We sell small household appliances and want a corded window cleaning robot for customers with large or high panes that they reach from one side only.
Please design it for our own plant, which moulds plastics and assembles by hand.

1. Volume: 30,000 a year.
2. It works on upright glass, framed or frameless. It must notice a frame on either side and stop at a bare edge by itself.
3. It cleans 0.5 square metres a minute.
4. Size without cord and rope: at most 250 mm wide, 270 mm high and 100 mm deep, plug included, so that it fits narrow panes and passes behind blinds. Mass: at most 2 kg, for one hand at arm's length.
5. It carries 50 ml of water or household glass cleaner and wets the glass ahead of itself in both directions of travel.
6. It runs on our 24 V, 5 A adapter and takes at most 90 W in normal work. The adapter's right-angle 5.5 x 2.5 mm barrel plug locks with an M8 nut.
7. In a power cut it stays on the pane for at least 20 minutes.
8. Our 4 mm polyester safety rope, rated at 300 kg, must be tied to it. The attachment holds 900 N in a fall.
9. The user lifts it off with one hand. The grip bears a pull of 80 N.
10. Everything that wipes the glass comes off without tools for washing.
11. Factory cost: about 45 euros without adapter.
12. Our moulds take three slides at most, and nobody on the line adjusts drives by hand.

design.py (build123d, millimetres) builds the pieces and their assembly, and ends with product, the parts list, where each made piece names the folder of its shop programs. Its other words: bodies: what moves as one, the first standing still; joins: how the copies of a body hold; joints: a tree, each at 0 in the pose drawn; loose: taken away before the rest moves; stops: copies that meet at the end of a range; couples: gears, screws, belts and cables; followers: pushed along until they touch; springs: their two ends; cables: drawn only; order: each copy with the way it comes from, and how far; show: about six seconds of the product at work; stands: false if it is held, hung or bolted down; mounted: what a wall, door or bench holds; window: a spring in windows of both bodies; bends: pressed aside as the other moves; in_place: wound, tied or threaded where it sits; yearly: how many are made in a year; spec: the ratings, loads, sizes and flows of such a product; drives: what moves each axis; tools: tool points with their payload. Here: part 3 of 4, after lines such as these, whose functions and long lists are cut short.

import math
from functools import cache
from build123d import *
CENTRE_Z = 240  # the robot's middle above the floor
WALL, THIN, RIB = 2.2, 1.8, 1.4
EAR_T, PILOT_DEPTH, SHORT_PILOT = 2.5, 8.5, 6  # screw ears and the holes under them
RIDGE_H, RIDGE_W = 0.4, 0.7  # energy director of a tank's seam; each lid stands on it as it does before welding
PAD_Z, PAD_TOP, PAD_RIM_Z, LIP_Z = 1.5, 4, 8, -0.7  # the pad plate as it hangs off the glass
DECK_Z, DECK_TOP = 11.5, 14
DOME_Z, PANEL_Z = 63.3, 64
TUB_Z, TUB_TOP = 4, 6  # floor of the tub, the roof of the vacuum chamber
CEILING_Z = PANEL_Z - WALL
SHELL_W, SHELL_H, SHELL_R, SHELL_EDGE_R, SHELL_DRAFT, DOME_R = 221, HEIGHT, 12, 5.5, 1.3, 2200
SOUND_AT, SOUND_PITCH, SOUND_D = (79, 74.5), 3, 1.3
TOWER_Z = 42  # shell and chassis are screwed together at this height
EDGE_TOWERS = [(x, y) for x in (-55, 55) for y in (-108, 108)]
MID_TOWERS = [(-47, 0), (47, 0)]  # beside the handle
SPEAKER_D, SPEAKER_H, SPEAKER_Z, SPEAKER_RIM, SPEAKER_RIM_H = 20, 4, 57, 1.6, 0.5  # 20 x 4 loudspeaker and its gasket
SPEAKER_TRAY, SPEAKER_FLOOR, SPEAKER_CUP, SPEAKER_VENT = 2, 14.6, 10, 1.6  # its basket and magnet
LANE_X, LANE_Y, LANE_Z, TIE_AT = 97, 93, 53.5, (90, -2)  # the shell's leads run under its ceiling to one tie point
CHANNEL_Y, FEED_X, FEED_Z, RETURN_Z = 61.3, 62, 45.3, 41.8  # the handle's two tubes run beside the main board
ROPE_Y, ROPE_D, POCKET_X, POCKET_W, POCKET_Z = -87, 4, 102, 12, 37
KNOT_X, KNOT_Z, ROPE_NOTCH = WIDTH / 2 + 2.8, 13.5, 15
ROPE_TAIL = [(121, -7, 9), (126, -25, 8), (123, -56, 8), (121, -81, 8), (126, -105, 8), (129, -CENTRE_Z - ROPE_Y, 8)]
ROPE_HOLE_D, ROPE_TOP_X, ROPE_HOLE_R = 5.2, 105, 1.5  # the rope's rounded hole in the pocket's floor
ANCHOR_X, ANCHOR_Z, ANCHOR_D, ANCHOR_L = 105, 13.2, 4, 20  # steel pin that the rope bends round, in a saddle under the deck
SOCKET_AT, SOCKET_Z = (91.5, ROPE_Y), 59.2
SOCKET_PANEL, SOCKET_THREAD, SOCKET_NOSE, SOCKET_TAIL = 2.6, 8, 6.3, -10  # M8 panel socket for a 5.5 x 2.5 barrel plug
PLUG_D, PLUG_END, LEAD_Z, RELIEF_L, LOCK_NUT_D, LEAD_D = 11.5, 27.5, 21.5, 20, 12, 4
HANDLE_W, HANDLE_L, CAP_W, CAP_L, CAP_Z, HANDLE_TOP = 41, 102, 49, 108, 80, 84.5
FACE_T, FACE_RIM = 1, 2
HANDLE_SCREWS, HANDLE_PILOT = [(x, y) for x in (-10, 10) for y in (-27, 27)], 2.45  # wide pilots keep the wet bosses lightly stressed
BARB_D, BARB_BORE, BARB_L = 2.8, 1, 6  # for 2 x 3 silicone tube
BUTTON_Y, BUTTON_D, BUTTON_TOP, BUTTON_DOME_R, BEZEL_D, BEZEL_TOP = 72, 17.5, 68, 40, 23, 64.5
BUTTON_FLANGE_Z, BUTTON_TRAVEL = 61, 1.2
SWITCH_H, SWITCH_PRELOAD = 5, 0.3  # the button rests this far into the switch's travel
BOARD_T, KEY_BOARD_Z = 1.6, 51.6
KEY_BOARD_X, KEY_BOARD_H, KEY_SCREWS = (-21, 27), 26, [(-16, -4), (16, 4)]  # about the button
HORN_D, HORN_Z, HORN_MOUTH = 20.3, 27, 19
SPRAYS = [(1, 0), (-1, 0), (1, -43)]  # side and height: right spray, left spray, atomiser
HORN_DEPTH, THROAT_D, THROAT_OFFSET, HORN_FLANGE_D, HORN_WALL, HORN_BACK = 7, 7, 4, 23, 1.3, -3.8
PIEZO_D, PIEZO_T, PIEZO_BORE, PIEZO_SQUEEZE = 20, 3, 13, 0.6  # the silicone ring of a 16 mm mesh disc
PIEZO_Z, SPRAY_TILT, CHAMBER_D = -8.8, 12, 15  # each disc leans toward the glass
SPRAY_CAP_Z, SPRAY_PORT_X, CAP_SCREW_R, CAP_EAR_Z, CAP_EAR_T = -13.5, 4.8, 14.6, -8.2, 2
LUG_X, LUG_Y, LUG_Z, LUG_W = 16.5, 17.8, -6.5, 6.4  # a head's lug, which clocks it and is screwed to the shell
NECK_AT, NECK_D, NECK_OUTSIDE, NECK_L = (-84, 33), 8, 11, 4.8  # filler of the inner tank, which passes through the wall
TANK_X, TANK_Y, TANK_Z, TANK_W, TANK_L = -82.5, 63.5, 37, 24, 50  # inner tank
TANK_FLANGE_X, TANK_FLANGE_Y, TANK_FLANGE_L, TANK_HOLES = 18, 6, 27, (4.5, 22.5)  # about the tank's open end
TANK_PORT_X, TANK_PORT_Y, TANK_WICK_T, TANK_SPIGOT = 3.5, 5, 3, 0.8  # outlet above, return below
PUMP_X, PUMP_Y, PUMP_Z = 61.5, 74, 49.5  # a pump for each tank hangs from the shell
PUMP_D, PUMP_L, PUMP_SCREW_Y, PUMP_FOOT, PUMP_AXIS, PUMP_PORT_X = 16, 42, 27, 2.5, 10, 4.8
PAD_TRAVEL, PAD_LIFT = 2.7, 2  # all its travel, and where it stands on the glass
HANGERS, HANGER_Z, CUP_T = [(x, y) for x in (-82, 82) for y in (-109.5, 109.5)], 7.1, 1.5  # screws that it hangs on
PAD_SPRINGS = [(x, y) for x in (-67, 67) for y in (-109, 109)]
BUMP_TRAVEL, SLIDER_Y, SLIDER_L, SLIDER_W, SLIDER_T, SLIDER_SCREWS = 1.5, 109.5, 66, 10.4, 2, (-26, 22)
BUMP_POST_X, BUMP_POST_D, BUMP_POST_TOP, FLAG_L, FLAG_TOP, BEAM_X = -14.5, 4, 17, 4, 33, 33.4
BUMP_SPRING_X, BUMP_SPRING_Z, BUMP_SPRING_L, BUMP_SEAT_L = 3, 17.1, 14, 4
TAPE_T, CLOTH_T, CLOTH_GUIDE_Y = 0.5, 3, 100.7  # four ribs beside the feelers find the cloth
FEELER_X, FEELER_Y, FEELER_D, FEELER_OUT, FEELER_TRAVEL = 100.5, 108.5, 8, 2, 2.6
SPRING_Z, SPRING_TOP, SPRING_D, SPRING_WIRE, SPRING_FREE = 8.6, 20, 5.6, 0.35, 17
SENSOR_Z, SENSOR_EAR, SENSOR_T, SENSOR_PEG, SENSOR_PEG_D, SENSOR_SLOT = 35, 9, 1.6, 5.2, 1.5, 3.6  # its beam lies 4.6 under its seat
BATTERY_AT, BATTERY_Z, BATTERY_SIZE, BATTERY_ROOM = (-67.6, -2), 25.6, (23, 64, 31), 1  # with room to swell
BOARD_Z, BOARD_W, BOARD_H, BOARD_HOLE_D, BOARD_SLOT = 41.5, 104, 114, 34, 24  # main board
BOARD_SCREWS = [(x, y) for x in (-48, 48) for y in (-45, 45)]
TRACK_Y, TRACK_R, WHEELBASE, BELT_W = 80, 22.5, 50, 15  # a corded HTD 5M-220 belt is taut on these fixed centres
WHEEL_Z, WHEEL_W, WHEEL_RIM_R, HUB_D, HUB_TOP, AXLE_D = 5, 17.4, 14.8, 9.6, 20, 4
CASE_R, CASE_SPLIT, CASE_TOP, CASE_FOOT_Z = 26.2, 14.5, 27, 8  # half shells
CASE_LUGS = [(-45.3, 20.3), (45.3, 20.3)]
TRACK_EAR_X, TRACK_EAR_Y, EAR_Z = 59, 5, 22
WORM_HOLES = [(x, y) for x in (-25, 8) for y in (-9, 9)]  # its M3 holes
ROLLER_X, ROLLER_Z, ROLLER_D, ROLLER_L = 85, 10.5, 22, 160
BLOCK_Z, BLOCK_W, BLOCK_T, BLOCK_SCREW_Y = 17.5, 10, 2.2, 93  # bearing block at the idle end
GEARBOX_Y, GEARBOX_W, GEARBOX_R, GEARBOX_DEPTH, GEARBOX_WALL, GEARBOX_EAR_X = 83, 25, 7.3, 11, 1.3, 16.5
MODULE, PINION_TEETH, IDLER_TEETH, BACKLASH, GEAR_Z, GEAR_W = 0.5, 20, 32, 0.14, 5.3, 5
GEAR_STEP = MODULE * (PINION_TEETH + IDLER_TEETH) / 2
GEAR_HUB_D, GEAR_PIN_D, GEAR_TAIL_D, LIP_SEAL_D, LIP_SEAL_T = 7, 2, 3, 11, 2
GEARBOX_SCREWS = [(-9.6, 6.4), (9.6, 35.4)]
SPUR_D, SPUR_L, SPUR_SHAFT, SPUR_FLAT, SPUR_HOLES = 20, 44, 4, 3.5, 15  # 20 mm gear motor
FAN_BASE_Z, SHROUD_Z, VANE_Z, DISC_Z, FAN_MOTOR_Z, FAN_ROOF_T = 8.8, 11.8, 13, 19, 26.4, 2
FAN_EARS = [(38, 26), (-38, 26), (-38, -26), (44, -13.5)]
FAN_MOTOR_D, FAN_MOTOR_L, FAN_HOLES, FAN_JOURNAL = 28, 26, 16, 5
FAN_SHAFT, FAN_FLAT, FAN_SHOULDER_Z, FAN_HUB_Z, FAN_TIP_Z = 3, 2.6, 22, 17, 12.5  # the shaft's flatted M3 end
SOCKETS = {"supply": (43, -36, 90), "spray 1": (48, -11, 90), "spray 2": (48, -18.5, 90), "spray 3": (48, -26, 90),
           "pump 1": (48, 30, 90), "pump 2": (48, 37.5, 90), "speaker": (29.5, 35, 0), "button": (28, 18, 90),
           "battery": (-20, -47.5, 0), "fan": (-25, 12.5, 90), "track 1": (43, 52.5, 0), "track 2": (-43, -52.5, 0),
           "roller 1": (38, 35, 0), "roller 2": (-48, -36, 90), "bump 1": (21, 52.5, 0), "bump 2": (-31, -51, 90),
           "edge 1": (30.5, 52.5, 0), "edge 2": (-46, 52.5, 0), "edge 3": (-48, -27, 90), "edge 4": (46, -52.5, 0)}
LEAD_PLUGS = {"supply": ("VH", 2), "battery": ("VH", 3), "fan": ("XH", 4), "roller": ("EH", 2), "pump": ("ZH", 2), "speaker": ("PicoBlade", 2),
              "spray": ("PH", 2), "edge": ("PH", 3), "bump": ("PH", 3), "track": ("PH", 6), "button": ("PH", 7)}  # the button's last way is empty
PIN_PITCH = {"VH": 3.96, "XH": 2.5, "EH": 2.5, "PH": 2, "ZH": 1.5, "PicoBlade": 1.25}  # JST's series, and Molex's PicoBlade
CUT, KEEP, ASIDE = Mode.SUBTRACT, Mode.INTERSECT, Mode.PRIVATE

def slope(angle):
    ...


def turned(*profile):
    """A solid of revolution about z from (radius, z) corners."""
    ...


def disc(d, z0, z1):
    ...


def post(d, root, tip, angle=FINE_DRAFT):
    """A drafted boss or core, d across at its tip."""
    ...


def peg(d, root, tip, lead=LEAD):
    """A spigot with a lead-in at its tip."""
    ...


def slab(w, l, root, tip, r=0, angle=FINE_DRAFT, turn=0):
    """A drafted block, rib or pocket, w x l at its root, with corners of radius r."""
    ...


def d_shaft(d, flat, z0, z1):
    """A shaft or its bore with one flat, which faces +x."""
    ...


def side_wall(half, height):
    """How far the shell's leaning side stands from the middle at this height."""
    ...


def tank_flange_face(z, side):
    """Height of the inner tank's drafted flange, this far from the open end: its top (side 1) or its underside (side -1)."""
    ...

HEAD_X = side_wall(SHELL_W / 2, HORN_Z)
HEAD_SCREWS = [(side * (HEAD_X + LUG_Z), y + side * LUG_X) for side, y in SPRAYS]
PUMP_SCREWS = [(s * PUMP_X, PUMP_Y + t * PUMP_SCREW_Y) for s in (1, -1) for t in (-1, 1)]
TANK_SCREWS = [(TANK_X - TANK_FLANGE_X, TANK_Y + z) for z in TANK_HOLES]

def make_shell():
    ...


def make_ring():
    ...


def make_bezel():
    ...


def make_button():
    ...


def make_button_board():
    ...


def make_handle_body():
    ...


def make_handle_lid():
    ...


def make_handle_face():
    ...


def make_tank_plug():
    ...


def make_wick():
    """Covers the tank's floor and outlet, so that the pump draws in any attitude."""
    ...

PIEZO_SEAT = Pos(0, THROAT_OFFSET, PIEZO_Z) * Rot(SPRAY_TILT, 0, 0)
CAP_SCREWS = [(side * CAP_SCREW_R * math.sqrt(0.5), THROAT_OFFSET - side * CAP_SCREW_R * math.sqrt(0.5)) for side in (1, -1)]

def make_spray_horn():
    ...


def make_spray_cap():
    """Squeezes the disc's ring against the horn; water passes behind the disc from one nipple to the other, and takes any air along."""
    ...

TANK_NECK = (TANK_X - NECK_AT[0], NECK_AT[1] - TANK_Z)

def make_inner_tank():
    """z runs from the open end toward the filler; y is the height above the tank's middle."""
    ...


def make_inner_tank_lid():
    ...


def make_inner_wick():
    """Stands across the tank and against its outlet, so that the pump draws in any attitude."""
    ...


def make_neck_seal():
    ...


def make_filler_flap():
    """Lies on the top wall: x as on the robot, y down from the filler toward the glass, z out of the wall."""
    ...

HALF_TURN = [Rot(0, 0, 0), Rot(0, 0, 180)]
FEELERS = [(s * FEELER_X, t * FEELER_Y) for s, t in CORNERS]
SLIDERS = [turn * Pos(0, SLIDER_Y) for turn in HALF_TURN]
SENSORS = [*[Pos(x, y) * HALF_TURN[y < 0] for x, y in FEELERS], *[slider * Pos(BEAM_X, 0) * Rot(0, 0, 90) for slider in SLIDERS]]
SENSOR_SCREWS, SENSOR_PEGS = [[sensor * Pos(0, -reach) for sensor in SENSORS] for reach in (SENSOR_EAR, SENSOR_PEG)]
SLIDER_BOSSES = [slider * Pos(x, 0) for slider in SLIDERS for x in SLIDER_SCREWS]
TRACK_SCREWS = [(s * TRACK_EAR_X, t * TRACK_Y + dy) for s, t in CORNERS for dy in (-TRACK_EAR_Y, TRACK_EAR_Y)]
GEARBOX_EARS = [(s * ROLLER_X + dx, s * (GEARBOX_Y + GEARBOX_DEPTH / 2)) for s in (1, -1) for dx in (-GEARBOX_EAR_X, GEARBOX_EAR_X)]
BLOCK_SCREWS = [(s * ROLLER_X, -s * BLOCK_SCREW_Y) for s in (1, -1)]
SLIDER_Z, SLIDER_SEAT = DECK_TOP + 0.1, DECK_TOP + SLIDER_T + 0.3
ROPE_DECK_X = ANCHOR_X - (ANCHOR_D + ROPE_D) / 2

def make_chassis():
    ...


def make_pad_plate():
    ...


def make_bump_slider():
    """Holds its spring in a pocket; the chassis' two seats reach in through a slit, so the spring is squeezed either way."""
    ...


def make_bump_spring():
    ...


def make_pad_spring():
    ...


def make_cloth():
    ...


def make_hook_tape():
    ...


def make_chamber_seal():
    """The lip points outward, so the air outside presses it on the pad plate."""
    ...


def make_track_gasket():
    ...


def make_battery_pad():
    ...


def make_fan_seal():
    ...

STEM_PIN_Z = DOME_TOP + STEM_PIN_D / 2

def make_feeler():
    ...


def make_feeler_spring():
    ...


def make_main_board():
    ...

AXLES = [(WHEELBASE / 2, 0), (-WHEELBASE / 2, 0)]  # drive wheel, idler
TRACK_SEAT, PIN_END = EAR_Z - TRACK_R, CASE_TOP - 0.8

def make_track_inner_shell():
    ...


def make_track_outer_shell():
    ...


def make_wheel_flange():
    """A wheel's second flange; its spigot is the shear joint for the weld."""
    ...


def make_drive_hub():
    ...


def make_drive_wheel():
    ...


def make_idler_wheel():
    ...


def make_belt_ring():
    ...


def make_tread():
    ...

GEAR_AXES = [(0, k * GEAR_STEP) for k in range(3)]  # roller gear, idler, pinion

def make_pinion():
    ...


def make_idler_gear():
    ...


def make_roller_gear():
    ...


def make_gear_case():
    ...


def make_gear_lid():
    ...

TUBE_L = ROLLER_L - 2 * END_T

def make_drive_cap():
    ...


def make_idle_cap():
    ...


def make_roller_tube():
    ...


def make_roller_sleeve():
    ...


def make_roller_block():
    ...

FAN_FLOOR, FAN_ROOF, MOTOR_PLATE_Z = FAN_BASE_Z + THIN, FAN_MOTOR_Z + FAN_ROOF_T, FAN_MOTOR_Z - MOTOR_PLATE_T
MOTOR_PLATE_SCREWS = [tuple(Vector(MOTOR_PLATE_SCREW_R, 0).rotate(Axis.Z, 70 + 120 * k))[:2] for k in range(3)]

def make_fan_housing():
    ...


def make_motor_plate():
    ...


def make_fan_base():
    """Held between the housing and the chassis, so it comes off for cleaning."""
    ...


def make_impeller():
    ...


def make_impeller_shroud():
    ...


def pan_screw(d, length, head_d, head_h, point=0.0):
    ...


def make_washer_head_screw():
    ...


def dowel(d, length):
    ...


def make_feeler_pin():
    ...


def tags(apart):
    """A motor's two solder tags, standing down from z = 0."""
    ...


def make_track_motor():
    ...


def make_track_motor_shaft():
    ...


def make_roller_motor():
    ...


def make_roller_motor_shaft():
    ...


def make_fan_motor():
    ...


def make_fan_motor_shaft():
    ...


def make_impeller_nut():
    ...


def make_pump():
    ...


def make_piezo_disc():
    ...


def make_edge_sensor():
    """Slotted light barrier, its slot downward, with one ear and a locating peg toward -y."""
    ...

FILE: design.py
def make_battery():
    with BuildPart() as battery:
        Box(*BATTERY_SIZE, align=(Align.CENTER, Align.CENTER, Align.MIN))
        fillet(battery.edges().filter_by(Axis.Y), 2)
    return battery.part


def make_speaker_basket():
    a, b, g = SPEAKER_D / 2 - SPEAKER_RIM - 0.8, SPEAKER_FLOOR / 2, -SPEAKER_RIM_H
    with BuildPart() as basket:
        with BuildSketch(Plane.XZ):  # 0.5 mm sheet, pressed to a tray with a flat rim
            with BuildLine():
                Polyline((0, -SPEAKER_TRAY), (b, -SPEAKER_TRAY), (a, g), (SPEAKER_D / 2, g), (SPEAKER_D / 2, g - 0.5), (a + 0.5, g - 0.5), (b + 0.4, -SPEAKER_TRAY - 0.5), (0, -SPEAKER_TRAY - 0.5), close=True)
            make_face()
        revolve(axis=Axis.Z)
        with PolarLocations((SPEAKER_CUP + SPEAKER_FLOOR) / 4, 6):
            Cylinder(SPEAKER_VENT / 2, 100, mode=Mode.SUBTRACT)
        with Locations((0, 0, -SPEAKER_H)):
            Cylinder(SPEAKER_CUP / 2, SPEAKER_H - SPEAKER_TRAY, align=(Align.CENTER, Align.CENTER, Align.MIN))  # the magnet in its cup
        fillet(basket.edges().group_by(Axis.Z)[0], 0.5)
    return basket.part


def make_speaker_cone():
    a, g, c = SPEAKER_D / 2 - SPEAKER_RIM, -SPEAKER_RIM_H, SPEAKER_CUP * 0.36
    roll, low = 0.07 * SPEAKER_D, -SPEAKER_TRAY + 0.6
    with BuildPart() as cone:
        with BuildSketch(Plane.XZ):  # rim, roll, cone and dome: one curve drawn twice, 0.25 mm apart
            with BuildLine():
                for up in (0, 0.25):
                    Line((a - 0.02, g + up), (a - 0.8, g + up))
                    ThreePointArc((a - 0.8, g + up), (a - 0.8 - roll / 2, g + up + 0.1 * roll), (a - 0.8 - roll, g + up))
                    Line((a - 0.8 - roll, g + up), (c, low + up))
                    ThreePointArc((c, low + up), (c / 2, low + up + 0.19 * c), (0, low + up + 0.25 * c))
                Line((a - 0.02, g), (a - 0.02, g + 0.25))
                Line((0, low + 0.25 * c), (0, low + 0.25 * c + 0.25))
            make_face()
        revolve(axis=Axis.Z)
    return cone.part


def make_speaker_gasket():
    with BuildPart() as gasket:
        Cylinder(SPEAKER_D / 2, SPEAKER_RIM_H, align=(Align.CENTER, Align.CENTER, Align.MAX))
        Cylinder(SPEAKER_D / 2 - SPEAKER_RIM, SPEAKER_RIM_H, align=(Align.CENTER, Align.CENTER, Align.MAX), mode=Mode.SUBTRACT)
    return gasket.part


def make_speaker_terminals():
    wide = (SPEAKER_FLOOR - SPEAKER_CUP) / 2 - 0.6
    with BuildPart() as terminals:
        with Locations((0, -(SPEAKER_FLOOR + SPEAKER_CUP) / 4, -SPEAKER_TRAY - 0.5)):
            Box(SPEAKER_CUP * 0.38, wide, 0.6, align=(Align.CENTER, Align.CENTER, Align.MAX))
        with Locations((-SPEAKER_CUP * 0.1, -(SPEAKER_FLOOR + SPEAKER_CUP) / 4, -SPEAKER_TRAY - 1.1), (SPEAKER_CUP * 0.1, -(SPEAKER_FLOOR + SPEAKER_CUP) / 4, -SPEAKER_TRAY - 1.1)):
            Cylinder(min(wide, SPEAKER_CUP * 0.2) * 0.4, 0.2, align=(Align.CENTER, Align.CENTER, Align.MAX))  # solder
    return terminals.part


def make_switch():
    with BuildPart() as switch:
        add(slab(6, 6, 0, 3.5, 0, 0))
        with GridLocations(7.4, 4.5, 2, 2):
            add(slab(1.6, 0.7, 0, 0.3, 0, 0))
        add(disc(3.7, 1, 3.5), mode=CUT)
    return switch.part


def make_switch_plunger():
    with BuildPart() as plunger:
        add(peg(3.5, 1.1 + BUTTON_TRAVEL, SWITCH_H - SWITCH_PRELOAD, 0.15))
    return plunger.part


def make_power_socket():
    """Takes a 5.5 x 2.5 barrel plug; M8 x 0.75 in front for its lock nut, and behind for the panel nut."""
    with BuildPart() as socket:
        with BuildSketch():
            RegularPolygon(5.5, 6, major_radius=False, rotation=30)
        extrude(amount=1.5)
        add(peg(SOCKET_THREAD, 0, SOCKET_NOSE))
        add(d_shaft(SOCKET_THREAD, SOCKET_THREAD - 0.7, SOCKET_TAIL, 0))
        with Locations((0, 0, SOCKET_TAIL)):
            add(tags(4))
        add(disc(5.6, SOCKET_NOSE - 9.5, SOCKET_NOSE), mode=CUT)
        add(peg(2.4, SOCKET_NOSE - 9.5, SOCKET_NOSE - 1.5))
    return socket.part


def make_socket_nut():
    with BuildPart() as nut:
        with BuildSketch():
            RegularPolygon(5, 6, major_radius=False, rotation=30)
            Circle(SOCKET_THREAD / 2, mode=CUT)
        extrude(amount=-2.2)
    return nut.part


def make_power_plug():
    with BuildPart() as plug:
        add(peg(PLUG_D, SOCKET_NOSE + 3, PLUG_END, 1))
        for k in range(4):
            with Locations((0, 0, SOCKET_NOSE + 5 + 1.8 * k)):
                Torus(PLUG_D / 2 + 0.1, 0.45, mode=CUT)
        add(disc(7, SOCKET_NOSE + 0.1, SOCKET_NOSE + 3))
        add(disc(5.5, SOCKET_NOSE - 9, SOCKET_NOSE + 1))
        add(disc(2.5, SOCKET_NOSE - 9, SOCKET_NOSE), mode=CUT)
        with Locations(Location((0, 0, LEAD_Z), (90, 0, 0))):  # ribbed strain relief
            add(post(8.4, 0, 9.5, 2))
            add(disc(5.4, 9, RELIEF_L))
            for k in range(4):
                add(disc(8.4 - 0.4 * k, 10.4 + 2.6 * k, RELIEF_L - 2.6 * (3 - k)))
    return plug.part


def make_lock_nut():
    with BuildPart() as nut:
        add(disc(LOCK_NUT_D, 1.7, SOCKET_NOSE + 1.2))
        chamfer(nut.edges().filter_by(GeomType.CIRCLE), 0.5)
        for lean in (-25, 25):  # cross knurl
            with Locations((0, 0, SOCKET_NOSE / 2 + 1.45)):
                with PolarLocations(LOCK_NUT_D / 2, 20):
                    add(Rot(lean, 0, 0) * slab(0.6, 0.6, -4, 4, 0, 0, 45), mode=CUT)
        add(disc(SOCKET_THREAD, 1.7, SOCKET_NOSE + 0.2), mode=CUT)
        add(disc(7.1, 1.7, SOCKET_NOSE + 2), mode=CUT)
    return nut.part


def make_rope():
    """Led through the pocket's floor, down the chute, round the anchor pin, and knotted outside."""
    low = ANCHOR_Z - (ANCHOR_D + ROPE_D) / 2
    with BuildLine(Plane.XZ, mode=ASIDE) as loop:
        FilletPolyline((KNOT_X, KNOT_Z + 2), (KNOT_X - 1, POCKET_Z + 5), (ROPE_TOP_X, POCKET_Z + 5), (ROPE_TOP_X, POCKET_Z - 3), (ROPE_DECK_X, 21),
                       (ROPE_DECK_X, low), (KNOT_X, low), (KNOT_X, KNOT_Z + 0.5), radius=(ANCHOR_D + ROPE_D) / 2)
    with BuildLine(mode=ASIDE) as tail:
        Spline((KNOT_X + 0.5, 0.5, KNOT_Z), *ROPE_TAIL, tangents=[(1, -0.5, -0.6), (0, -1, 0)], tangent_scalars=(0.9, 1))
    with BuildPart() as rope:
        for path in (loop.line, tail.line):
            with BuildSketch(Plane(path @ 0, z_dir=path % 0)):
                Circle(ROPE_D / 2)
            sweep(path=path)
        with Locations((KNOT_X + 0.5, 0, KNOT_Z)):  # knot
            add(Rot(90, 0, 0) * peg(ROPE_D + 2.2, 0, 5.5, 1.6))
            add(Rot(90, 0, 0) * peg(ROPE_D + 2.2, 0, -4.5, 1.6))
    return rope.part


def make_lip_seal():
    with BuildPart() as seal:
        r, lip = LIP_SEAL_D / 2, GEAR_HUB_D / 2
        add(turned((lip, LIP_SEAL_T), (r, LIP_SEAL_T), (r, 0), (r - 0.7, 0), (r - 0.7, 1.2), (lip + 0.6, 1.2), (lip + 0.6, 0.4), (lip, 0.4)))
    return seal.part


# ================================================================ places
HANG = Pos(0, 0, CENTRE_Z) * Rot(90, 0, 0)
FLIP, ALONG_X = Rot(180, 0, 0), Rot(0, 90, 0)


def upright(x, y, z):
    """A module whose z runs along the robot's y, and whose y is the height."""
    return Plane((x, y, z), x_dir=(-1, 0, 0), z_dir=(0, 1, 0)).location


TRACKS = [HANG * turn * upright(0, TRACK_Y - CASE_SPLIT, TRACK_R) for turn in HALF_TURN]
GEARBOXES = [HANG * turn * upright(ROLLER_X, GEARBOX_Y, ROLLER_Z) for turn in HALF_TURN]
ROLLERS = [box * Pos(0, 0, -GEARBOX_Y) for box in GEARBOXES]
HEADS = [HANG * Plane((side * HEAD_X, y, HORN_Z), x_dir=(0, side, 0), z_dir=(side, 0, 0)).location for side, y in SPRAYS]
TANK = HANG * upright(TANK_X, TANK_Y, TANK_Z)
FLAP = HANG * Plane((NECK_AT[0], side_wall(SHELL_H / 2, NECK_AT[1]), NECK_AT[1]), x_dir=(1, 0, 0), z_dir=(0, 1, slope(SHELL_DRAFT))).location
SOCKET = HANG * Pos(*SOCKET_AT, SOCKET_Z)
SPEAKER = HANG * Pos(*SOUND_AT, SPEAKER_Z)
KEY_BOARD = HANG * Pos(0, BUTTON_Y, KEY_BOARD_Z)


def over(places, z, turn=Rot(0, 0, 0)):
    return [HANG * Pos(0, 0, z) * (at if isinstance(at, Location) else Pos(*at)) * turn for at in places]


if __name__ == "__main__":
    screw, small_screw = pan_screw(2.9, 9.5, 5.5, 2.4, 2.3), pan_screw(2.2, 6.5, 4.2, 1.8, 1.8)
    m3_screw, m25_screw, washer_head_screw = pan_screw(3, 6, 5.6, 2.4), pan_screw(2.5, 5, 5, 2.1), make_washer_head_screw()

    def copies(piece, places, shift=Pos(0, 0, 0)):
        return [place * shift * piece for place in places]

    assembly = Compound(children=[
        HANG * make_chassis(),  # Chassis-1
        HANG * make_shell(),  # Shell-1
        HANG * make_ring(),  # Ring-1
        HANG * make_handle_body(),  # Handle body-1
        HANG * make_handle_lid(),  # Handle lid-1
        HANG * Pos(0, 0, HANDLE_TOP - FACE_T) * make_handle_face(),  # Handle face-1
        HANG * make_tank_plug(),  # Tank plug-1
        HANG * Pos(0, 0, PANEL_Z + 2) * make_wick(),  # Wick-1
        HANG * Pos(0, BUTTON_Y) * make_bezel(),  # Bezel-1
        HANG * Pos(0, BUTTON_Y) * make_button(),  # Button-1
        KEY_BOARD * make_button_board(),  # Button board-1
        KEY_BOARD * Pos(0, 0, BOARD_T) * make_switch(),  # Switch-1
        KEY_BOARD * Pos(0, 0, BOARD_T) * make_switch_plunger(),  # Switch plunger-1
        SPEAKER * make_speaker_basket(),  # Speaker basket-1
        SPEAKER * make_speaker_cone(),  # Speaker cone-1
        SPEAKER * make_speaker_gasket(),  # Speaker gasket-1
        SPEAKER * make_speaker_terminals(),  # Speaker terminals-1
        SOCKET * make_power_socket(),  # Power socket-1
        SOCKET * Pos(0, 0, -SOCKET_PANEL) * make_socket_nut(),  # Socket nut-1
        SOCKET * make_power_plug(),  # Power plug-1
        SOCKET * make_lock_nut(),  # Lock nut-1
        HANG * Pos(0, ROPE_Y) * make_rope(),  # Rope-1
        HANG * upright(ANCHOR_X, ROPE_Y - ANCHOR_L / 2, ANCHOR_Z) * dowel(ANCHOR_D, ANCHOR_L),  # Anchor pin-1
        *copies(make_spray_horn(), HEADS),  # Spray horn
        *copies(make_spray_cap(), HEADS),  # Spray cap
        *copies(make_piezo_disc(), HEADS, PIEZO_SEAT),  # Piezo disc
        TANK * make_inner_tank(),  # Inner tank-1
        TANK * make_inner_tank_lid(),  # Inner tank lid-1
        TANK * Pos(0, TANK_PORT_Y + TANK_WICK_T / 2, TANK_SPIGOT) * Rot(90, 0, 0) * make_inner_wick(),  # Inner wick-1
        TANK * Pos(*TANK_NECK, TANK_L) * make_neck_seal(),  # Neck seal-1
        FLAP * make_filler_flap(),  # Filler flap-1
        *copies(make_pump(), over([(PUMP_X, PUMP_Y), (-PUMP_X, PUMP_Y)], PUMP_Z, Rot(0, 180, 0))),  # Pump
        HANG * Pos(*BATTERY_AT, BATTERY_Z) * make_battery(),  # Battery-1

        HANG * Pos(*BATTERY_AT, BATTERY_Z + BATTERY_SIZE[2]) * make_battery_pad(),  # Battery pad-1
        HANG * Pos(0, 0, BOARD_Z) * make_main_board(),  # Main board-1
        HANG * make_pad_plate(),  # Pad plate-1
        HANG * make_chamber_seal(),  # Chamber seal-1
        HANG * Pos(0, 0, PAD_Z - TAPE_T) * make_hook_tape(),  # Hook tape-1
        HANG * Pos(0, 0, PAD_Z - TAPE_T - CLOTH_T) * make_cloth(),  # Cloth-1
        *copies(make_pad_spring(), over(PAD_SPRINGS, PAD_TOP)),  # Pad spring
        *copies(make_bump_slider(), over(SLIDERS, 0)),  # Bump slider
        *copies(make_bump_spring(), over(SLIDERS, BUMP_SPRING_Z), Pos(BUMP_SPRING_X - BUMP_SPRING_L / 2, 0) * ALONG_X),  # Bump spring
        *copies(make_feeler(), over(FEELERS, 0)),  # Feeler
        *copies(make_feeler_spring(), over(FEELERS, SPRING_Z)),  # Feeler spring
        *copies(make_feeler_pin(), over(FEELERS, STEM_PIN_Z), ALONG_X),  # Feeler pin
        *copies(make_edge_sensor(), over(SENSORS[:4], SENSOR_Z)),  # Edge sensor
        *copies(make_edge_sensor(), over(SENSORS[4:], SENSOR_Z)),  # Bump sensor
        HANG * Pos(0, 0, TUB_TOP) * make_fan_seal(),  # Fan seal-1
        HANG * make_fan_base(),  # Fan base-1
        HANG * make_fan_housing(),  # Fan housing-1
        HANG * Pos(0, 0, MOTOR_PLATE_Z) * make_motor_plate(),  # Motor plate-1
        HANG * make_impeller(),  # Impeller-1
        HANG * make_impeller_shroud(),  # Impeller shroud-1
        HANG * Pos(0, 0, FAN_MOTOR_Z) * make_fan_motor(),  # Fan motor-1
        HANG * Pos(0, 0, FAN_MOTOR_Z) * make_fan_motor_shaft(),  # Fan motor shaft-1
        HANG * Pos(0, 0, FAN_HUB_Z) * FLIP * make_impeller_nut(),  # Impeller nut-1
        *copies(make_track_gasket(), over([(0, TRACK_Y), (0, -TRACK_Y)], TUB_TOP)),  # Track gasket
        *copies(make_track_inner_shell(), TRACKS),  # Track inner shell
        *copies(make_track_outer_shell(), TRACKS),  # Track outer shell
        *copies(make_track_motor(), TRACKS, Pos(*AXLES[0])),  # Track motor
        *copies(make_track_motor_shaft(), TRACKS, Pos(*AXLES[0])),  # Track motor shaft
        *copies(make_drive_hub(), TRACKS, Pos(*AXLES[0], WHEEL_Z)),  # Drive hub
        *copies(make_drive_wheel(), TRACKS, Pos(*AXLES[0], WHEEL_Z)),  # Drive wheel
        *copies(make_idler_wheel(), TRACKS, Pos(*AXLES[1], WHEEL_Z)),  # Idler wheel
        *copies(make_wheel_flange(), [track * Pos(*axle, WHEEL_Z + WHEEL_W) for track in TRACKS for axle in AXLES]),  # Wheel flange
        *copies(dowel(AXLE_D, 12), TRACKS, Pos(*AXLES[0], PIN_END) * FLIP),  # Drive wheel pin
        *copies(dowel(AXLE_D, 24), TRACKS, Pos(*AXLES[1], 2)),  # Idler pin
        *copies(make_belt_ring(), TRACKS, Pos(0, 0, CASE_SPLIT - BELT_W / 2)),  # Belt ring
        *copies(make_tread(), TRACKS, Pos(0, 0, CASE_SPLIT - BELT_W / 2)),  # Tread
        *copies(make_gear_case(), GEARBOXES),  # Gear case
        *copies(make_gear_lid(), GEARBOXES, Pos(0, 0, GEARBOX_DEPTH)),  # Gear lid
        *copies(make_roller_motor(), GEARBOXES, Pos(*GEAR_AXES[2])),  # Roller motor
        *copies(make_roller_motor_shaft(), GEARBOXES, Pos(*GEAR_AXES[2])),  # Roller motor shaft
        *copies(make_pinion(), GEARBOXES, Pos(*GEAR_AXES[2], GEAR_Z)),  # Pinion
        *copies(make_idler_gear(), GEARBOXES, Pos(*GEAR_AXES[1], GEAR_Z)),  # Idler gear
        *copies(make_roller_gear(), GEARBOXES, Pos(*GEAR_AXES[0], GEAR_Z)),  # Roller gear
        *copies(dowel(GEAR_PIN_D, 10), GEARBOXES, Pos(*GEAR_AXES[1], 2)),  # Gear pin
        *copies(make_lip_seal(), GEARBOXES),  # Lip seal
        *copies(make_roller_tube(), ROLLERS),  # Roller tube
        *copies(make_roller_sleeve(), ROLLERS),  # Roller sleeve
        *copies(make_drive_cap(), ROLLERS, Pos(0, 0, TUBE_L / 2)),  # Drive cap
        *copies(make_idle_cap(), ROLLERS, Pos(0, 0, -TUBE_L / 2) * FLIP),  # Idle cap
        *copies(make_roller_block(), [HANG * turn * Pos(*BLOCK_SCREWS[0]) for turn in HALF_TURN]),  # Roller block
        *copies(screw, over(EDGE_TOWERS + MID_TOWERS, TOWER_Z - WALL, FLIP)),  # Shell screw
        *copies(washer_head_screw, over(HANGERS, HANGER_Z, FLIP)),  # Pad screw
        *copies(washer_head_screw, over(SLIDER_BOSSES, SLIDER_SEAT)),  # Slider screw
        *copies(screw, over(HANDLE_SCREWS, CEILING_Z, FLIP)),  # Handle screw
        *copies(small_screw, over(BLOCK_SCREWS, BLOCK_Z - BLOCK_T, FLIP)),  # Block screw
        *copies(screw, over(TRACK_SCREWS + GEARBOX_EARS, EAR_Z + EAR_T) + over(FAN_EARS, FAN_ROOF)),  # Module screw
        *copies(screw, [HANG * Pos(*at, tank_flange_face(z, -1)) * FLIP for at, z in zip(TANK_SCREWS, TANK_HOLES)]),  # Tank screw
        *copies(screw, over(BOARD_SCREWS, BOARD_Z + BOARD_T)),  # Board screw
        *copies(screw, [track * Pos(x, y, CASE_SPLIT + EAR_T) for track in TRACKS for x, y in CASE_LUGS]),  # Track shell screw
        *copies(screw, over(PUMP_SCREWS, PUMP_Z - PUMP_FOOT, FLIP)),  # Pump screw
        *copies(small_screw, over(HEAD_SCREWS, HORN_Z + LUG_Y - CAP_EAR_T, FLIP)),  # Head screw
        *copies(small_screw, [head * Pos(*at, CAP_EAR_Z - CAP_EAR_T) * FLIP for head in HEADS for at in CAP_SCREWS]),  # Cap screw
        *copies(small_screw, over(MOTOR_PLATE_SCREWS, MOTOR_PLATE_Z, FLIP)),  # Motor plate screw
        *copies(small_screw, over(SENSOR_SCREWS, SENSOR_Z + SENSOR_T)),  # Sensor screw
        *copies(small_screw, [KEY_BOARD * Pos(*at) * FLIP for at in KEY_SCREWS]),  # Button board screw
        *copies(small_screw, [box * Pos(x, y, GEARBOX_DEPTH + THIN) for box in GEARBOXES for x, y in GEARBOX_SCREWS]),  # Gear lid screw
        *copies(m3_screw, [track * Pos(*AXLES[0]) * Pos(x, y, 2) for track in TRACKS for x, y in WORM_HOLES]),  # Track motor screw
        *copies(m3_screw, over([(-FAN_HOLES / 2, 0), (FAN_HOLES / 2, 0)], MOTOR_PLATE_Z, FLIP)),  # Fan motor screw
        *copies(m25_screw, [box * Pos(side * SPUR_HOLES / 2, 2 * GEAR_STEP, 2) for box in GEARBOXES for side in (-1, 1)]),  # Roller motor screw
    ])


# ================================================================ product
def world(x, y, z):
    return [round(x, 3), round(-z, 3), round(y + CENTRE_Z, 3)]


def way(x, y, z):
    return [round(x, 4), round(-z, 4), round(y, 4)]


def point(place, x=0, y=0, z=0):
    return [round(v, 3) for v in (place * Pos(x, y, z)).position]


def along(place, x=0, y=0, z=1):
    return [round(b - a, 4) for a, b in zip(place.position, (place * Pos(x, y, z)).position)]


def numbered(name, first, last):
    return [f"{name}-{k}" for k in range(first, last + 1)]


def cable(d, finish, *corners):
    """A lead or tube along straight runs, with bends of a little over three diameters' radius."""
    corners = [Vector(c) for c in corners]
    runs = [(b - a).normalized() for a, b in zip(corners, corners[1:])]
    through = [(corners[0], runs[0])]
    for corner, before, after in zip(corners[1:], runs, runs[1:]):
        reach = 3.1 * d * slope(before.get_angle(after) / 2)
        through += [(corner - before * reach, before), (corner + after * reach, after)]
    through.append((corners[-1], runs[-1]))
    return {"d": d, "finish": finish, "through": [["frame", world(*at), way(*run)] for at, run in through]}


def abreast(corners, aside):
    """The way of one core of a lead; all its cores start on one face."""
    start, *rest = [Vector(c) for c in corners]
    shift, run = Vector(aside, aside, aside), (rest[0] - start).normalized()
    return [start + shift - run * shift.dot(run), *[c + shift for c in rest]]


def lead_plug(name):
    """Series and ways of a lead's plug; leads of one kind share them."""
    return LEAD_PLUGS[name.split()[0]]


def pin_place(name, k):
    """How far a socket's pin k, counted from 0, lies from the socket's middle."""
    series, ways = lead_plug(name)
    return PIN_PITCH[series] * (k - (ways - 1) / 2)


def plugged(name, d, cores, *corners, lane=55):
    """A lead's cores side by side; each ends, from above, on its pin of the keyed socket on the main board."""
    x, y, turn = SOCKETS[name]
    wires = []
    for k, colour in enumerate(CORE_COLOURS[:cores]):
        place = k - (cores - 1) / 2
        pin = Vector(x, y) + Vector(pin_place(name, k), 0).rotate(Axis.Z, turn)
        wires.append(cable(d, f"{colour} plastic", *abreast(corners, 0.7 * d * place), (pin.X, pin.Y, lane), (pin.X, pin.Y, BOARD_TOP)))
    return wires


def side_plugged(name, d, colours, *corners):
    """As plugged, for the heavy sockets, which take their plugs from the side."""
    x, y, turn = SOCKETS[name]
    socket = Pos(x, y, BOARD_TOP + 3) * Rot(0, 0, turn)
    places = [k - (len(colours) - 1) / 2 for k in range(len(colours))]
    return [cable(d, f"{colour} plastic", *abreast(corners, 0.7 * d * place), *[(socket * Pos(pin_place(name, k), reach)).position for reach in (-13, 5)])
            for k, (place, colour) in enumerate(zip(places, colours))]


def harness(name, start):
    """A lead's way from one of the corners of the shell's harness on; each lead has its own place in the bundle."""
    row, column = divmod(SHELL_LEADS.index(name), 3)
    return [(x + 1.8 * (column - 1), y + 1.8 * (column - 1), LANE_Z + 1.6 * (row - 1)) for x, y in HARNESS[start:]]


def turned_round(corners, side):
    return [(side * x, side * y, z) for x, y, z in corners]


def made(folder, material, finish, **more):
    return {"folder": folder, "material": material, "finish": finish, **more}


def unit(name, material, finish, grams, **more):
    return {"bought": name, "material": material, "finish": finish, "grams": grams, **more}


def thread(d, pitch, x, y, z0, z1, male=False):
    return {"male": male, "d": d, "pitch": pitch, "from": [x, y, z0], "to": [x, y, z1]}


def put(copies, direction=None, travel=30):
    step = {"put": [copies] if isinstance(copies, str) else copies}
    return {**step, "from": direction, "travel": travel} if direction else step


FRONT, BACK = way(0, 0, 1), way(0, 0, -1)
WHITE, BLACK, GREY, SMOKED = "white plastic", "black plastic", "#9c9c9e plastic", "#707072 plastic"  # the smoked handle is half clear
TRACK_MOTOR = "worm gear motor 24 V 40 rpm, 0.4 N m, 46 x 32, shaft 6 mm, Hall encoder"
ROLLER_MOTOR = "spur gear motor 20 mm, 24 V 200 rpm, 0.07 N m, shaft 4 mm"
FAN_MOTOR = "brushless fan motor 28 x 26, 20 to 26 V 65 W 20000 rpm, two ball bearings, built-in driver with speed control, 2.9 A limit and tacho"
LOUDSPEAKER = "small loudspeaker 20 x 4, 8 ohm, 0.5 W"
SWITCH = "long-travel tactile switch 6 x 6 x 5, surface mount, 3.5 N, closes at 1 mm"
POWER_SOCKET = "locking DC barrel socket 5.5 x 2.5, M8, 24 V 5 A"
POWER_PLUG = "right-angle locking DC barrel plug 5.5 x 2.5 on the adapter's 4 m lead, 24 V 5 A"
TRACK_BELT = "timing belt HTD 5M-220, 15 wide, glass-fibre cords, with a 2.2 mm polyurethane tread on its back, cross grooves 1.2 wide and 1 deep every 5 mm"
LIGHT_BARRIER = "slotted light barrier 3.3 V 10 mA, 3.6 mm slot, output high when lit, with lead and plug"


def track_steps(k):
    out, inward = along(TRACKS[k - 1]), along(TRACKS[k - 1], z=-1)
    return [{"group": f"belt {k}", "steps": [put([f"Belt ring-{k}", f"Tread-{k}"]), put([f"Drive wheel-{k}", f"Idler wheel-{k}"], inward),
                                             put(numbered("Wheel flange", 2 * k - 1, 2 * k), out)]},
            {"group": f"outer shell {k}", "steps": [put(f"Track outer shell-{k}"), put(f"Drive wheel pin-{k}", inward)]},
            {"group": f"track {k}", "steps": [
                put(f"Track inner shell-{k}"), put([f"Track motor-{k}", f"Track motor shaft-{k}"], inward),
                put(numbered("Track motor screw", 4 * k - 3, 4 * k), out), put(f"Idler pin-{k}", out), put(f"Drive hub-{k}", out),
                put(f"@belt {k}", out), put(f"@outer shell {k}", out), put(numbered("Track shell screw", 2 * k - 1, 2 * k), out)]}]


def roller_steps(k):
    out, inward = along(GEARBOXES[k - 1]), along(GEARBOXES[k - 1], z=-1)
    return [{"group": f"gearbox {k}", "steps": [
                put(f"Gear case-{k}"), put(f"Lip seal-{k}", inward), put([f"Roller motor-{k}", f"Roller motor shaft-{k}"], inward),
                put(numbered("Roller motor screw", 2 * k - 1, 2 * k), out), put(f"Gear pin-{k}", out), put(f"Pinion-{k}", out),
                put(f"Roller gear-{k}", out), put(f"Idler gear-{k}", out), put(f"Gear lid-{k}", out),
                put(numbered("Gear lid screw", 2 * k - 1, 2 * k), out)]},
            {"group": f"roller {k}", "steps": [
                put(f"Roller tube-{k}"), put(f"Drive cap-{k}", out), put(f"Idle cap-{k}", inward),
                put(f"Roller sleeve-{k}", inward, ROLLER_L + 10), put(f"Roller block-{k}", inward)]}]


def head_steps(k):
    inward = along(HEADS[k - 1], z=-1)
    return {"group": f"head {k}", "steps": [put(f"Spray horn-{k}"), put(f"Piezo disc-{k}", inward), put(f"Spray cap-{k}", inward),
                                            put(numbered("Cap screw", 2 * k - 1, 2 * k), inward)]}


BOARD_TOP, CORE_COLOURS, TUBE = BOARD_Z + BOARD_T, ("red", "black", "yellow", "white", "green", "blue"), "clear silicone"
HEAD_BARB_X, HEAD_AXIS_Z, ATOMISER_Y = HEAD_X + SPRAY_CAP_Z - BARB_L, HORN_Z + THROAT_OFFSET, SPRAYS[2][1]
RISER_X, PUMP_AXIS_Z, PUMP_BARB_Y = HEAD_BARB_X - 9.4, PUMP_Z - PUMP_AXIS, PUMP_Y - PUMP_L / 2 - BARB_L
TANK_BARB = TANK_X - TANK_PORT_X, TANK_Y - RIDGE_H - THIN - BARB_L
SPUR_Z, SENSOR_TOP, BATTERY_END = ROLLER_Z + 2 * GEAR_STEP, SENSOR_Z + SENSOR_T, BATTERY_AT[1] - BATTERY_SIZE[1] / 2
TRACK_LEAD = [(41, 53, 31), (48, 53, 31), (48, 60, 31), (48, 60, 55)]
EDGE_LEAD = [(FEELER_X, FEELER_Y, SENSOR_TOP), (FEELER_X, FEELER_Y, 41), (80, 101, 41), (47.5, 100.5, 41), (47.5, 95, 48.5), (47.5, 72, 48.5), (36, 64, 52)]
BUMP_LEAD = [(BEAM_X, SLIDER_Y, SENSOR_TOP), (BEAM_X, SLIDER_Y, 49.3), (BEAM_X, 62, 49.3), (29, 57, 55)]
SPEAKER_TAGS = SOUND_AT[0], SOUND_AT[1] - (SPEAKER_FLOOR + SPEAKER_CUP) / 4
SHELL_LEADS = ["spray 1", "speaker", "spray 3", "pump 1", "button", "pump 2", "spray 2", "supply"]
HARNESS = [(-70, LANE_Y), (LANE_X, LANE_Y), (LANE_X, TIE_AT[1]), (83, TIE_AT[1]), (83, -45), (71, -45), (71, 12)]  # the last four make the service loop


def head_lead(side, y):
    """From a disc, through its cap's notch, and up to the harness."""
    x = side * (HEAD_X + PIEZO_Z)
    return [(x, y - side * PIEZO_D / 2, HEAD_AXIS_Z), (x, y - side * 17, HEAD_AXIS_Z), (x, y - side * 17, LANE_Z)]


def pump_lead(side):
    y = PUMP_Y + PUMP_L / 2 + 1.5
    return [(side * PUMP_X, y, PUMP_AXIS_Z), (side * 51, y, PUMP_AXIS_Z), (side * 51, y, LANE_Z), (side * 51 + 7, LANE_Y, LANE_Z)]


def nipple(side, y):
    """The first two corners of a tube that leaves a spray head."""
    return [(side * HEAD_BARB_X, y, HEAD_AXIS_Z), (side * RISER_X, y, HEAD_AXIS_Z)]


def pump_port(x, run=10):
    return [(x, PUMP_BARB_Y, PUMP_AXIS_Z), (x, PUMP_BARB_Y - run, PUMP_AXIS_Z)]


product = {
    "name": "Window cleaning robot",
    "yearly": 30000,
    "pieces": {
        "Shell": made("shell", "ABS", WHITE),
        "Ring": made("ring", "ABS", GREY),
        "Handle body": made("handle_body", "copolyester", SMOKED),
        "Handle lid": made("handle_lid", "copolyester", SMOKED),
        "Handle face": made("handle_face", "PC", "#8e8e90 plastic"),
        "Tank plug": made("tank_plug", "silicone", "#a4a4a6 rubber"),
        "Wick": made("wick", "felt", "white felt"),
        "Bezel": made("bezel", "PC", "#b4b4b6 plastic"),  # frosted, and lit from behind
        "Button": made("button", "ABS", "chrome"),
        "Button board": made("button_board", "FR4", "green plastic"),
        "Spray horn": made("spray_horn", "ABS", WHITE),
        "Spray cap": made("spray_cap", "ABS", WHITE),
        "Inner tank": made("inner_tank", "copolyester", "clear"),
        "Inner tank lid": made("inner_tank_lid", "copolyester", "clear"),
        "Inner wick": made("inner_wick", "felt", "white felt"),
        "Neck seal": made("neck_seal", "foam", "black foam"),
        "Filler flap": made("filler_flap", "silicone", "#eeeeec rubber"),
        "Chassis": made("chassis", "ABS", BLACK),
        "Pad plate": made("pad_plate", "ABS", BLACK),
        "Chamber seal": made("chamber_seal", "silicone", "black rubber"),
        "Pad spring": made("pad_spring", "stainless steel 304", "stainless steel"),
        "Bump slider": made("bump_slider", "acetal (POM)", BLACK),
        "Bump spring": made("bump_spring", "stainless steel 304", "stainless steel"),
        "Hook tape": made("hook_tape", "fabric", "black fabric"),
        "Cloth": made("cloth", "fabric", "grey fabric"),  # microfibre on a loop backing
        "Feeler": made("feeler", "acetal (POM)", BLACK),
        "Feeler spring": made("feeler_spring", "stainless steel 304", "stainless steel"),
        "Battery pad": made("battery_pad", "foam", "black foam"),
        "Main board": made("main_board", "FR4", "green plastic"),
        "Fan seal": made("fan_seal", "foam", "black foam"),
        "Fan base": made("fan_base", "ABS", BLACK),
        "Fan housing": made("fan_housing", "PA6-GF30", BLACK),
        "Motor plate": made("motor_plate", "aluminium 5052-H32", "aluminium"),
        "Impeller": made("impeller", "PA6-GF30", GREY),
        "Impeller shroud": made("impeller_shroud", "PA6-GF30", GREY),
        "Track gasket": made("track_gasket", "foam", "black foam"),
        "Track inner shell": made("track_inner_shell", "ABS", GREY),
        "Track outer shell": made("track_outer_shell", "ABS", GREY),
        "Drive hub": made("drive_hub", "sintered steel", "blackened steel"),
        "Drive wheel": made("drive_wheel", "acetal (POM)", WHITE),
        "Idler wheel": made("idler_wheel", "acetal (POM)", WHITE),
        "Wheel flange": made("wheel_flange", "acetal (POM)", WHITE),
        "Gear case": made("gear_case", "ABS", GREY),
        "Gear lid": made("gear_lid", "ABS", GREY),
        "Pinion": made("pinion", "acetal (POM)", WHITE),
        "Idler gear": made("idler_gear", "PA6", "#e6dfc8 plastic"),
        "Roller gear": made("roller_gear", "acetal (POM)", WHITE),
        "Roller tube": made("roller_tube", "aluminium 6063-T6", "aluminium"),
        "Roller sleeve": made("roller_sleeve", "fabric", "#7f9fb8 fabric"),
        "Drive cap": made("drive_cap", "PA6", BLACK),
        "Idle cap": made("idle_cap", "PA6", BLACK),
        "Roller block": made("roller_block", "acetal (POM)", BLACK),
        "Belt ring": unit(TRACK_BELT, "rubber CR", "black rubber", 12.5),
        "Tread": unit(TRACK_BELT, "TPU", "#55565a rubber", 8.5),
        "Track motor": unit(TRACK_MOTOR, "zinc alloy", "zinc alloy", 155, threads=[thread(3, 0.5, x, y, 0, -5) for x, y in WORM_HOLES]),
        "Track motor shaft": unit(TRACK_MOTOR, "steel", "steel", 8.6),
        "Roller motor": unit(ROLLER_MOTOR, "nickel steel", "nickel", 44, threads=[thread(2.5, 0.45, s * SPUR_HOLES / 2, 0, 0, -4) for s in (-1, 1)]),
        "Roller motor shaft": unit(ROLLER_MOTOR, "steel", "steel", 1.8),
        "Fan motor": unit(FAN_MOTOR, "nickel steel", "nickel", 78, threads=[thread(3, 0.5, s * FAN_HOLES / 2, 0, 0, 5) for s in (-1, 1)]),
        "Fan motor shaft": unit(FAN_MOTOR, "steel", "steel", 4.6,
                                threads=[thread(FAN_SHAFT, 0.5, 0, 0, FAN_HUB_Z + 1 - FAN_MOTOR_Z, FAN_TIP_Z - FAN_MOTOR_Z, True)]),
        "Pump": unit("micro diaphragm water pump 24 V 1.5 W, 30 ml/min, on a rubber foot", "PP", WHITE, 24),
        "Piezo disc": unit("piezo mesh atomiser disc 16 mm, 113 kHz 1.5 W, in a silicone ring 20 x 3, with leads", "silicone", "#dcdcda rubber", 1.3),
        "Edge sensor": unit(LIGHT_BARRIER, "PC", BLACK, 1),
        "Bump sensor": unit(LIGHT_BARRIER, "PC", BLACK, 1),
        "Battery": unit("lithium-ion pack 4S 14.8 V 650 mAh 10 C, with protection board, balancer and thermistor", "lithium cells", "blue plastic", 78),
        "Speaker basket": unit(LOUDSPEAKER, "zinc steel", "zinc steel", 2.4),
        "Speaker cone": unit(LOUDSPEAKER, "paper or polyester film", "black", 0.08, flexible=True),
        "Speaker gasket": unit(LOUDSPEAKER, "grey board", "grey", 0.04),
        "Speaker terminals": unit(LOUDSPEAKER, "epoxy board with solder pads", "green", 0.01),
        "Switch": unit(SWITCH, "pa6", BLACK, 0.25),
        "Switch plunger": unit(SWITCH, "pom", "grey plastic", 0.03),
        "Power socket": unit(POWER_SOCKET, "brass, nickel-plated", "nickel", 4,
                             threads=[thread(SOCKET_THREAD, 0.75, 0, 0, 1.5, SOCKET_NOSE, True), thread(SOCKET_THREAD, 0.75, 0, 0, SOCKET_TAIL, 0, True)]),
        "Socket nut": unit(POWER_SOCKET, "brass, nickel-plated", "nickel", 0.7, threads=[thread(SOCKET_THREAD, 0.75, 0, 0, -2.2, 0)]),
        "Power plug": unit(POWER_PLUG, "PVC", BLACK, 6),
        "Lock nut": unit(POWER_PLUG, "brass, nickel-plated", "nickel", 2.8, threads=[thread(SOCKET_THREAD, 0.75, 0, 0, 1.7, SOCKET_NOSE + 0.2)]),
        # knotted, the rope keeps 1450 N; only its length to the floor is weighed
        "Rope": unit("braided polyester safety rope 4 mm x 4.5 m, 300 kg", "polyester rope", "black fabric", 3),
        "Lip seal": unit("shaft seal 7 x 11 x 2, NBR", "rubber NBR", "black rubber", 0.2),
        "Impeller nut": {"bought": "ISO10511 M3"},
        "Anchor pin": {"bought": "ISO2338 4x20"},
        "Feeler pin": unit("coiled spring pin ISO 8751 1.5 x 8, light duty, stainless", "stainless spring steel 301", "stainless steel", 0.047, flexible=True),
        "Drive wheel pin": {"bought": "ISO2338 4x12"},
        "Idler pin": {"bought": "ISO2338 4x24"},
        "Gear pin": {"bought": "ISO2338 2x10"},
        **{f"{name} screw": {"bought": "TAPPING 2.9x9.5"} for name in ("Shell", "Handle", "Module", "Tank", "Board", "Track shell", "Pump")},
        **{f"{name} screw": {"bought": "TAPPING 2.2x6.5"} for name in ("Sensor", "Button board", "Gear lid", "Block", "Head", "Cap", "Motor plate")},
        **{f"{name} screw": unit("washer-head tapping screw 2.9 x 8, head 9.5", "stainless steel", "stainless steel", 0.9,
                                 threads=[thread(2.9, -1.1, 0, 0, 0, -8, True)]) for name in ("Pad", "Slider")},
        # the motors' screws have a locking patch on their threads
        "Track motor screw": {"bought": "ISO7045 M3x6"},
        "Fan motor screw": {"bought": "ISO7045 M3x6"},
        "Roller motor screw": {"bought": "ISO7045 M2.5x5"},
    },
    "bodies": {
        "frame": ["Chassis-1"],
        "fan": ["Fan motor shaft-1", "Impeller-1", "Impeller shroud-1", "Impeller nut-1"],
        "button": ["Button-1"],
        "switch": ["Switch plunger-1"],
        "bumper": ["Bump slider-1", "Bump slider-2"],  # the pad plate's two posts move them as one
        "pad": ["Pad plate-1", "Hook tape-1"],
        "cloth": ["Cloth-1"],
        **{f"drive wheel {k}": [f"Drive wheel-{k}", f"Wheel flange-{2 * k - 1}", f"Drive hub-{k}", f"Track motor shaft-{k}"] for k in (1, 2)},
        **{f"idler wheel {k}": [f"Idler wheel-{k}", f"Wheel flange-{2 * k}"] for k in (1, 2)},
        **{f"roller {k}": [f"{name}-{k}" for name in ("Roller tube", "Roller sleeve", "Drive cap", "Idle cap", "Roller gear")] for k in (1, 2)},
        **{f"idler gear {k}": [f"Idler gear-{k}"] for k in (1, 2)},
        **{f"pinion {k}": [f"Pinion-{k}", f"Roller motor shaft-{k}"] for k in (1, 2)},
        **{f"feeler {k}": [f"Feeler-{k}", f"Feeler pin-{k}"] for k in (1, 2, 3, 4)},
    },
    "joins": [
        ["Ring-1", "Shell-1", "weld"], ["Handle lid-1", "Handle body-1", "weld"], ["Handle face-1", "Handle lid-1", "glue"],
        ["Wick-1", "Handle body-1", "press"], ["Speaker gasket-1", "Shell-1", "glue"],
        ["Switch-1", "Button board-1", "solder"], ["Inner tank lid-1", "Inner tank-1", "weld"],
        ["Tank plug-1", "Handle lid-1", "snap"], ["Filler flap-1", "Shell-1", "snap"],  # by their tethers; the stoppers pull out for filling
        ["Neck seal-1", "Inner tank-1", "glue"], ["Anchor pin-1", "Chassis-1", "press"],
        ["Battery pad-1", "Battery-1", "glue"], ["Chamber seal-1", "Chassis-1", "press"], ["Hook tape-1", "Pad plate-1", "glue"],
        ["Fan seal-1", "Chassis-1", "glue"], ["Impeller shroud-1", "Impeller-1", "weld"],
        *[[f"Feeler pin-{k}", f"Feeler-{k}", "press"] for k in (1, 2, 3, 4)],
        *[join for k in (1, 2) for join in (
            [f"Track gasket-{k}", "Chassis-1", "glue"],
            [f"Wheel flange-{2 * k - 1}", f"Drive wheel-{k}", "weld"], [f"Wheel flange-{2 * k}", f"Idler wheel-{k}", "weld"],
            # each pin is also shut in at both ends, so it stays where its fit scatters to a slip
            [f"Drive wheel pin-{k}", f"Track outer shell-{k}", "press"],
            [f"Idler pin-{k}", f"Track inner shell-{k}", "press"], [f"Idler pin-{k}", f"Track outer shell-{k}", "press"],
            [f"Gear pin-{k}", f"Gear case-{k}", "press"], [f"Lip seal-{k}", f"Gear case-{k}", "press"],
            [f"Drive cap-{k}", f"Roller tube-{k}", "glue"], [f"Idle cap-{k}", f"Roller tube-{k}", "glue"],
            [f"Roller sleeve-{k}", f"Roller tube-{k}", "glue"])],
    ],
    "joints": [
        *[{"name": f"{name} {k}", "type": "hinge", "on": "frame", "moves": f"{body} {k}", "at": point(track, *axle, CASE_SPLIT), "axis": way(0, 1, 0)}
          for k, track in enumerate(TRACKS, 1) for name, body, axle in (("track", "drive wheel", AXLES[0]), ("idler", "idler wheel", AXLES[1]))],
        *[{"name": f"{name} {k}", "type": "hinge", "on": "frame", "moves": f"{name} {k}", "at": point(box, *at, GEAR_Z), "axis": way(0, 1, 0)}
          for k, box in enumerate(GEARBOXES, 1) for name, at in zip(("roller", "idler gear", "pinion"), GEAR_AXES)],
        {"name": "fan", "type": "hinge", "on": "frame", "moves": "fan", "at": world(0, 0, FAN_MOTOR_Z), "axis": FRONT},
        *[{"name": f"feeler {k}", "type": "slide", "on": "frame", "moves": f"feeler {k}", "at": world(x, y, DECK_Z), "axis": FRONT, "range": [0, FEELER_TRAVEL]}
          for k, (x, y) in enumerate(FEELERS, 1)],
        {"name": "bumper", "type": "slide", "on": "frame", "moves": "bumper", "at": world(0, 0, SLIDER_Z), "axis": way(1, 0, 0),
         "range": [-BUMP_TRAVEL, BUMP_TRAVEL]},
        {"name": "pad", "type": "slide", "on": "bumper", "moves": "pad", "at": world(0, 0, PAD_TOP), "axis": FRONT, "range": [0, PAD_TRAVEL]},
        {"name": "button", "type": "slide", "on": "frame", "moves": "button", "at": world(0, BUTTON_Y, PANEL_Z), "axis": BACK, "range": [0, BUTTON_TRAVEL]},
        {"name": "switch", "type": "slide", "on": "frame", "moves": "switch", "at": world(0, BUTTON_Y, KEY_BOARD_Z + SWITCH_H), "axis": BACK,
         "range": [-SWITCH_PRELOAD, BUTTON_TRAVEL + 0.1]},
        {"name": "cloth", "type": "slide", "on": "pad", "moves": "cloth", "at": world(0, 0, 0), "axis": BACK, "range": [0, 30],
         "loose": True},  # hook and loop holds the cloth until it is peeled off by hand
    ],
    "stops": [
        *[stop for k in (1, 2, 3, 4) for stop in ({"joint": f"feeler {k}", "at": 0, "between": [f"Feeler pin-{k}", "Chassis-1"]},
                                                  {"joint": f"feeler {k}", "at": FEELER_TRAVEL, "between": [f"Feeler-{k}", "Chassis-1"]})],
        *[{"joint": "bumper", "at": side * BUMP_TRAVEL, "between": ["Pad plate-1", "Chassis-1"]} for side in (-1, 1)],
        {"joint": "pad", "at": 0, "between": ["Pad plate-1", "Pad screw-1"]},
        {"joint": "pad", "at": PAD_TRAVEL, "between": ["Pad plate-1", "Chassis-1"]},
        {"joint": "button", "at": 0, "between": ["Button-1", "Bezel-1"]},
        {"joint": "button", "at": BUTTON_TRAVEL, "between": ["Button-1", "Button board-1"]},
    ],
    "followers": [{"joint": "switch", "between": ["Switch plunger-1", "Button-1"], "toward": -1}],  # the switch's own spring returns both
    "couples": [couple for k in (1, 2) for couple in (
        {"follows": f"idler {k}", "drive": f"track {k}", "between": [f"Idler wheel-{k}", f"Drive wheel-{k}"], "belt": f"Belt ring-{k}"},
        {"follows": f"idler gear {k}", "drive": f"roller {k}", "ratio": -PINION_TEETH / IDLER_TEETH, "between": [f"Idler gear-{k}", f"Roller gear-{k}"]},
        {"follows": f"pinion {k}", "drive": f"idler gear {k}", "ratio": -IDLER_TEETH / PINION_TEETH, "between": [f"Pinion-{k}", f"Idler gear-{k}"]})],
    "bends": [["Chamber seal-1", "Pad plate-1"]],

    "springs": [
        *[{"copy": f"Feeler spring-{k}", "from": ["frame", world(x, y, SPRING_TOP)], "to": [f"feeler {k}", world(x, y, SPRING_Z)]}
          for k, (x, y) in enumerate(FEELERS, 1)],
        *[{"copy": f"Pad spring-{k}", "from": ["frame", world(x, y, SPRING_TOP)], "to": ["pad", world(x, y, PAD_TOP)]} for k, (x, y) in enumerate(PAD_SPRINGS, 1)],
        *[{"copy": f"Bump spring-{k}", "from": ["frame", point(slider, BUMP_SPRING_X - BUMP_SPRING_L / 2)],
           "to": ["bumper", point(slider, BUMP_SPRING_X + BUMP_SPRING_L / 2)], "window": True} for k, slider in enumerate(over(SLIDERS, BUMP_SPRING_Z), 1)],
    ],
    "drives": [
        *[{"joint": f"track {k}", "by": [f"Track motor-{k}", f"Track motor shaft-{k}"], "rated": 0.4, "peak": 0.7, "speed": 240} for k in (1, 2)],
        *[{"joint": f"roller {k}", "by": [f"Roller motor-{k}", f"Roller motor shaft-{k}"], "rated": 0.06, "peak": 0.12, "speed": 1200} for k in (1, 2)],
        {"joint": "fan", "by": ["Fan motor-1", "Fan motor shaft-1"], "rated": 0.025, "peak": 0.027, "speed": 120000},
    ],
    "tools": [{"on": "Hook tape-1", "at": world(0, 0, 0), "payload_kg": 0.05}],  # the cloth does the work, and the tanks carry the load
    # Rails
    #   +24V  adapter, 24 V 5 A, by the locking socket, the lead "supply" and fuse F1: tracks, rollers, pumps, charger, and VSYS through an ideal diode.
    #         At work 2.7 + 0.3 + 2 x 0.15 + 2 x 0.14 + 0.07 = 3.65 A, 88 W; with the fan and all four bridges at their limits 4.4 A
    #   VBAT  lithium pack, 14.8 V, by the lead "battery" with its thermistor and fuse F2, 6.3 A. A switching charger gives it 0.28 A up to
    #         16.8 V, only while the controller allows it: drives at rest, cells between 0 and 45 C
    #   VSYS  +24V, or 21 V that a step-up converter makes of VBAT, 3.3 A: fan and 5 V converter, so the fan keeps its speed in a power cut.
    #         Standing on the pane it takes about 22 W, 1.6 A from the pack, for 24 minutes; 5.1 A with the chamber open and the pack low
    #   +5V   step-down converter, 1.3 A: piezo discs, amplifier;  +3V3  regulator, 0.3 A: controller, radio, sensors, lamps
    # Loads and inputs, each on the lead of its name
    #   track 1, 2    a DRV8870 bridge each, 0.15 A, limited to 0.28 A; shunt and Hall encoder go to the controller; a six-core lead
    #   roller 1, 2   a DRV8870 bridge each, 0.14 A, limited to 0.28 A; a shunt senses jams
    #   fan           driver in the motor, 2.7 A, limited to 2.9 A; speed and tacho lines to the controller
    #   pump 1, 2     a transistor and a flyback diode each, 0.07 A; only the leading side sprays
    #   spray 1 to 3  a transistor and a tapped step-up coil each, 0.35 A, about 70 V from peak to peak
    #   edge 1 to 4, bump 1, 2   light barriers: lit means glass and a free way, so a dead or dirty one stops the robot; the controller
    #                 blinks their supply to test them;  speaker  PAM8302 amplifier behind a divider and low-pass, 0.45 W at most
    #   button        start and stop switch, lamps, remote receiver: a press shuts off all four bridges, a long press the fan too
    # All water stays on the shell. Its leads run through forks to one tie point, and from there 150 to 190 mm to the board's right side:
    # the shell lies on its handle to the right of the chassis while they are plugged in, and each still has 30 mm to spare.
    "cables": [
        cable(LEAD_D, "black rubber", (SOCKET_AT[0], ROPE_Y - RELIEF_L, SOCKET_Z + LEAD_Z), (SOCKET_AT[0] + 1.5, -125, SOCKET_Z + LEAD_Z),
              (SOCKET_AT[0] - 1.5, -155, SOCKET_Z + LEAD_Z), (SOCKET_AT[0] - 2, LEAD_D - CENTRE_Z, SOCKET_Z + LEAD_Z)),
        *side_plugged("supply", 1.5, ("red", "black"), (*SOCKET_AT, SOCKET_Z + SOCKET_TAIL - 2), (*SOCKET_AT, 39), (LANE_X - 3, -73, 39),
                      (LANE_X, -66, LANE_Z + 1.6), *harness("supply", 2), (FEED_X - 0.5, HARNESS[-1][1], LANE_Z), (FEED_X - 0.5, SOCKETS["supply"][1], LANE_Z)),
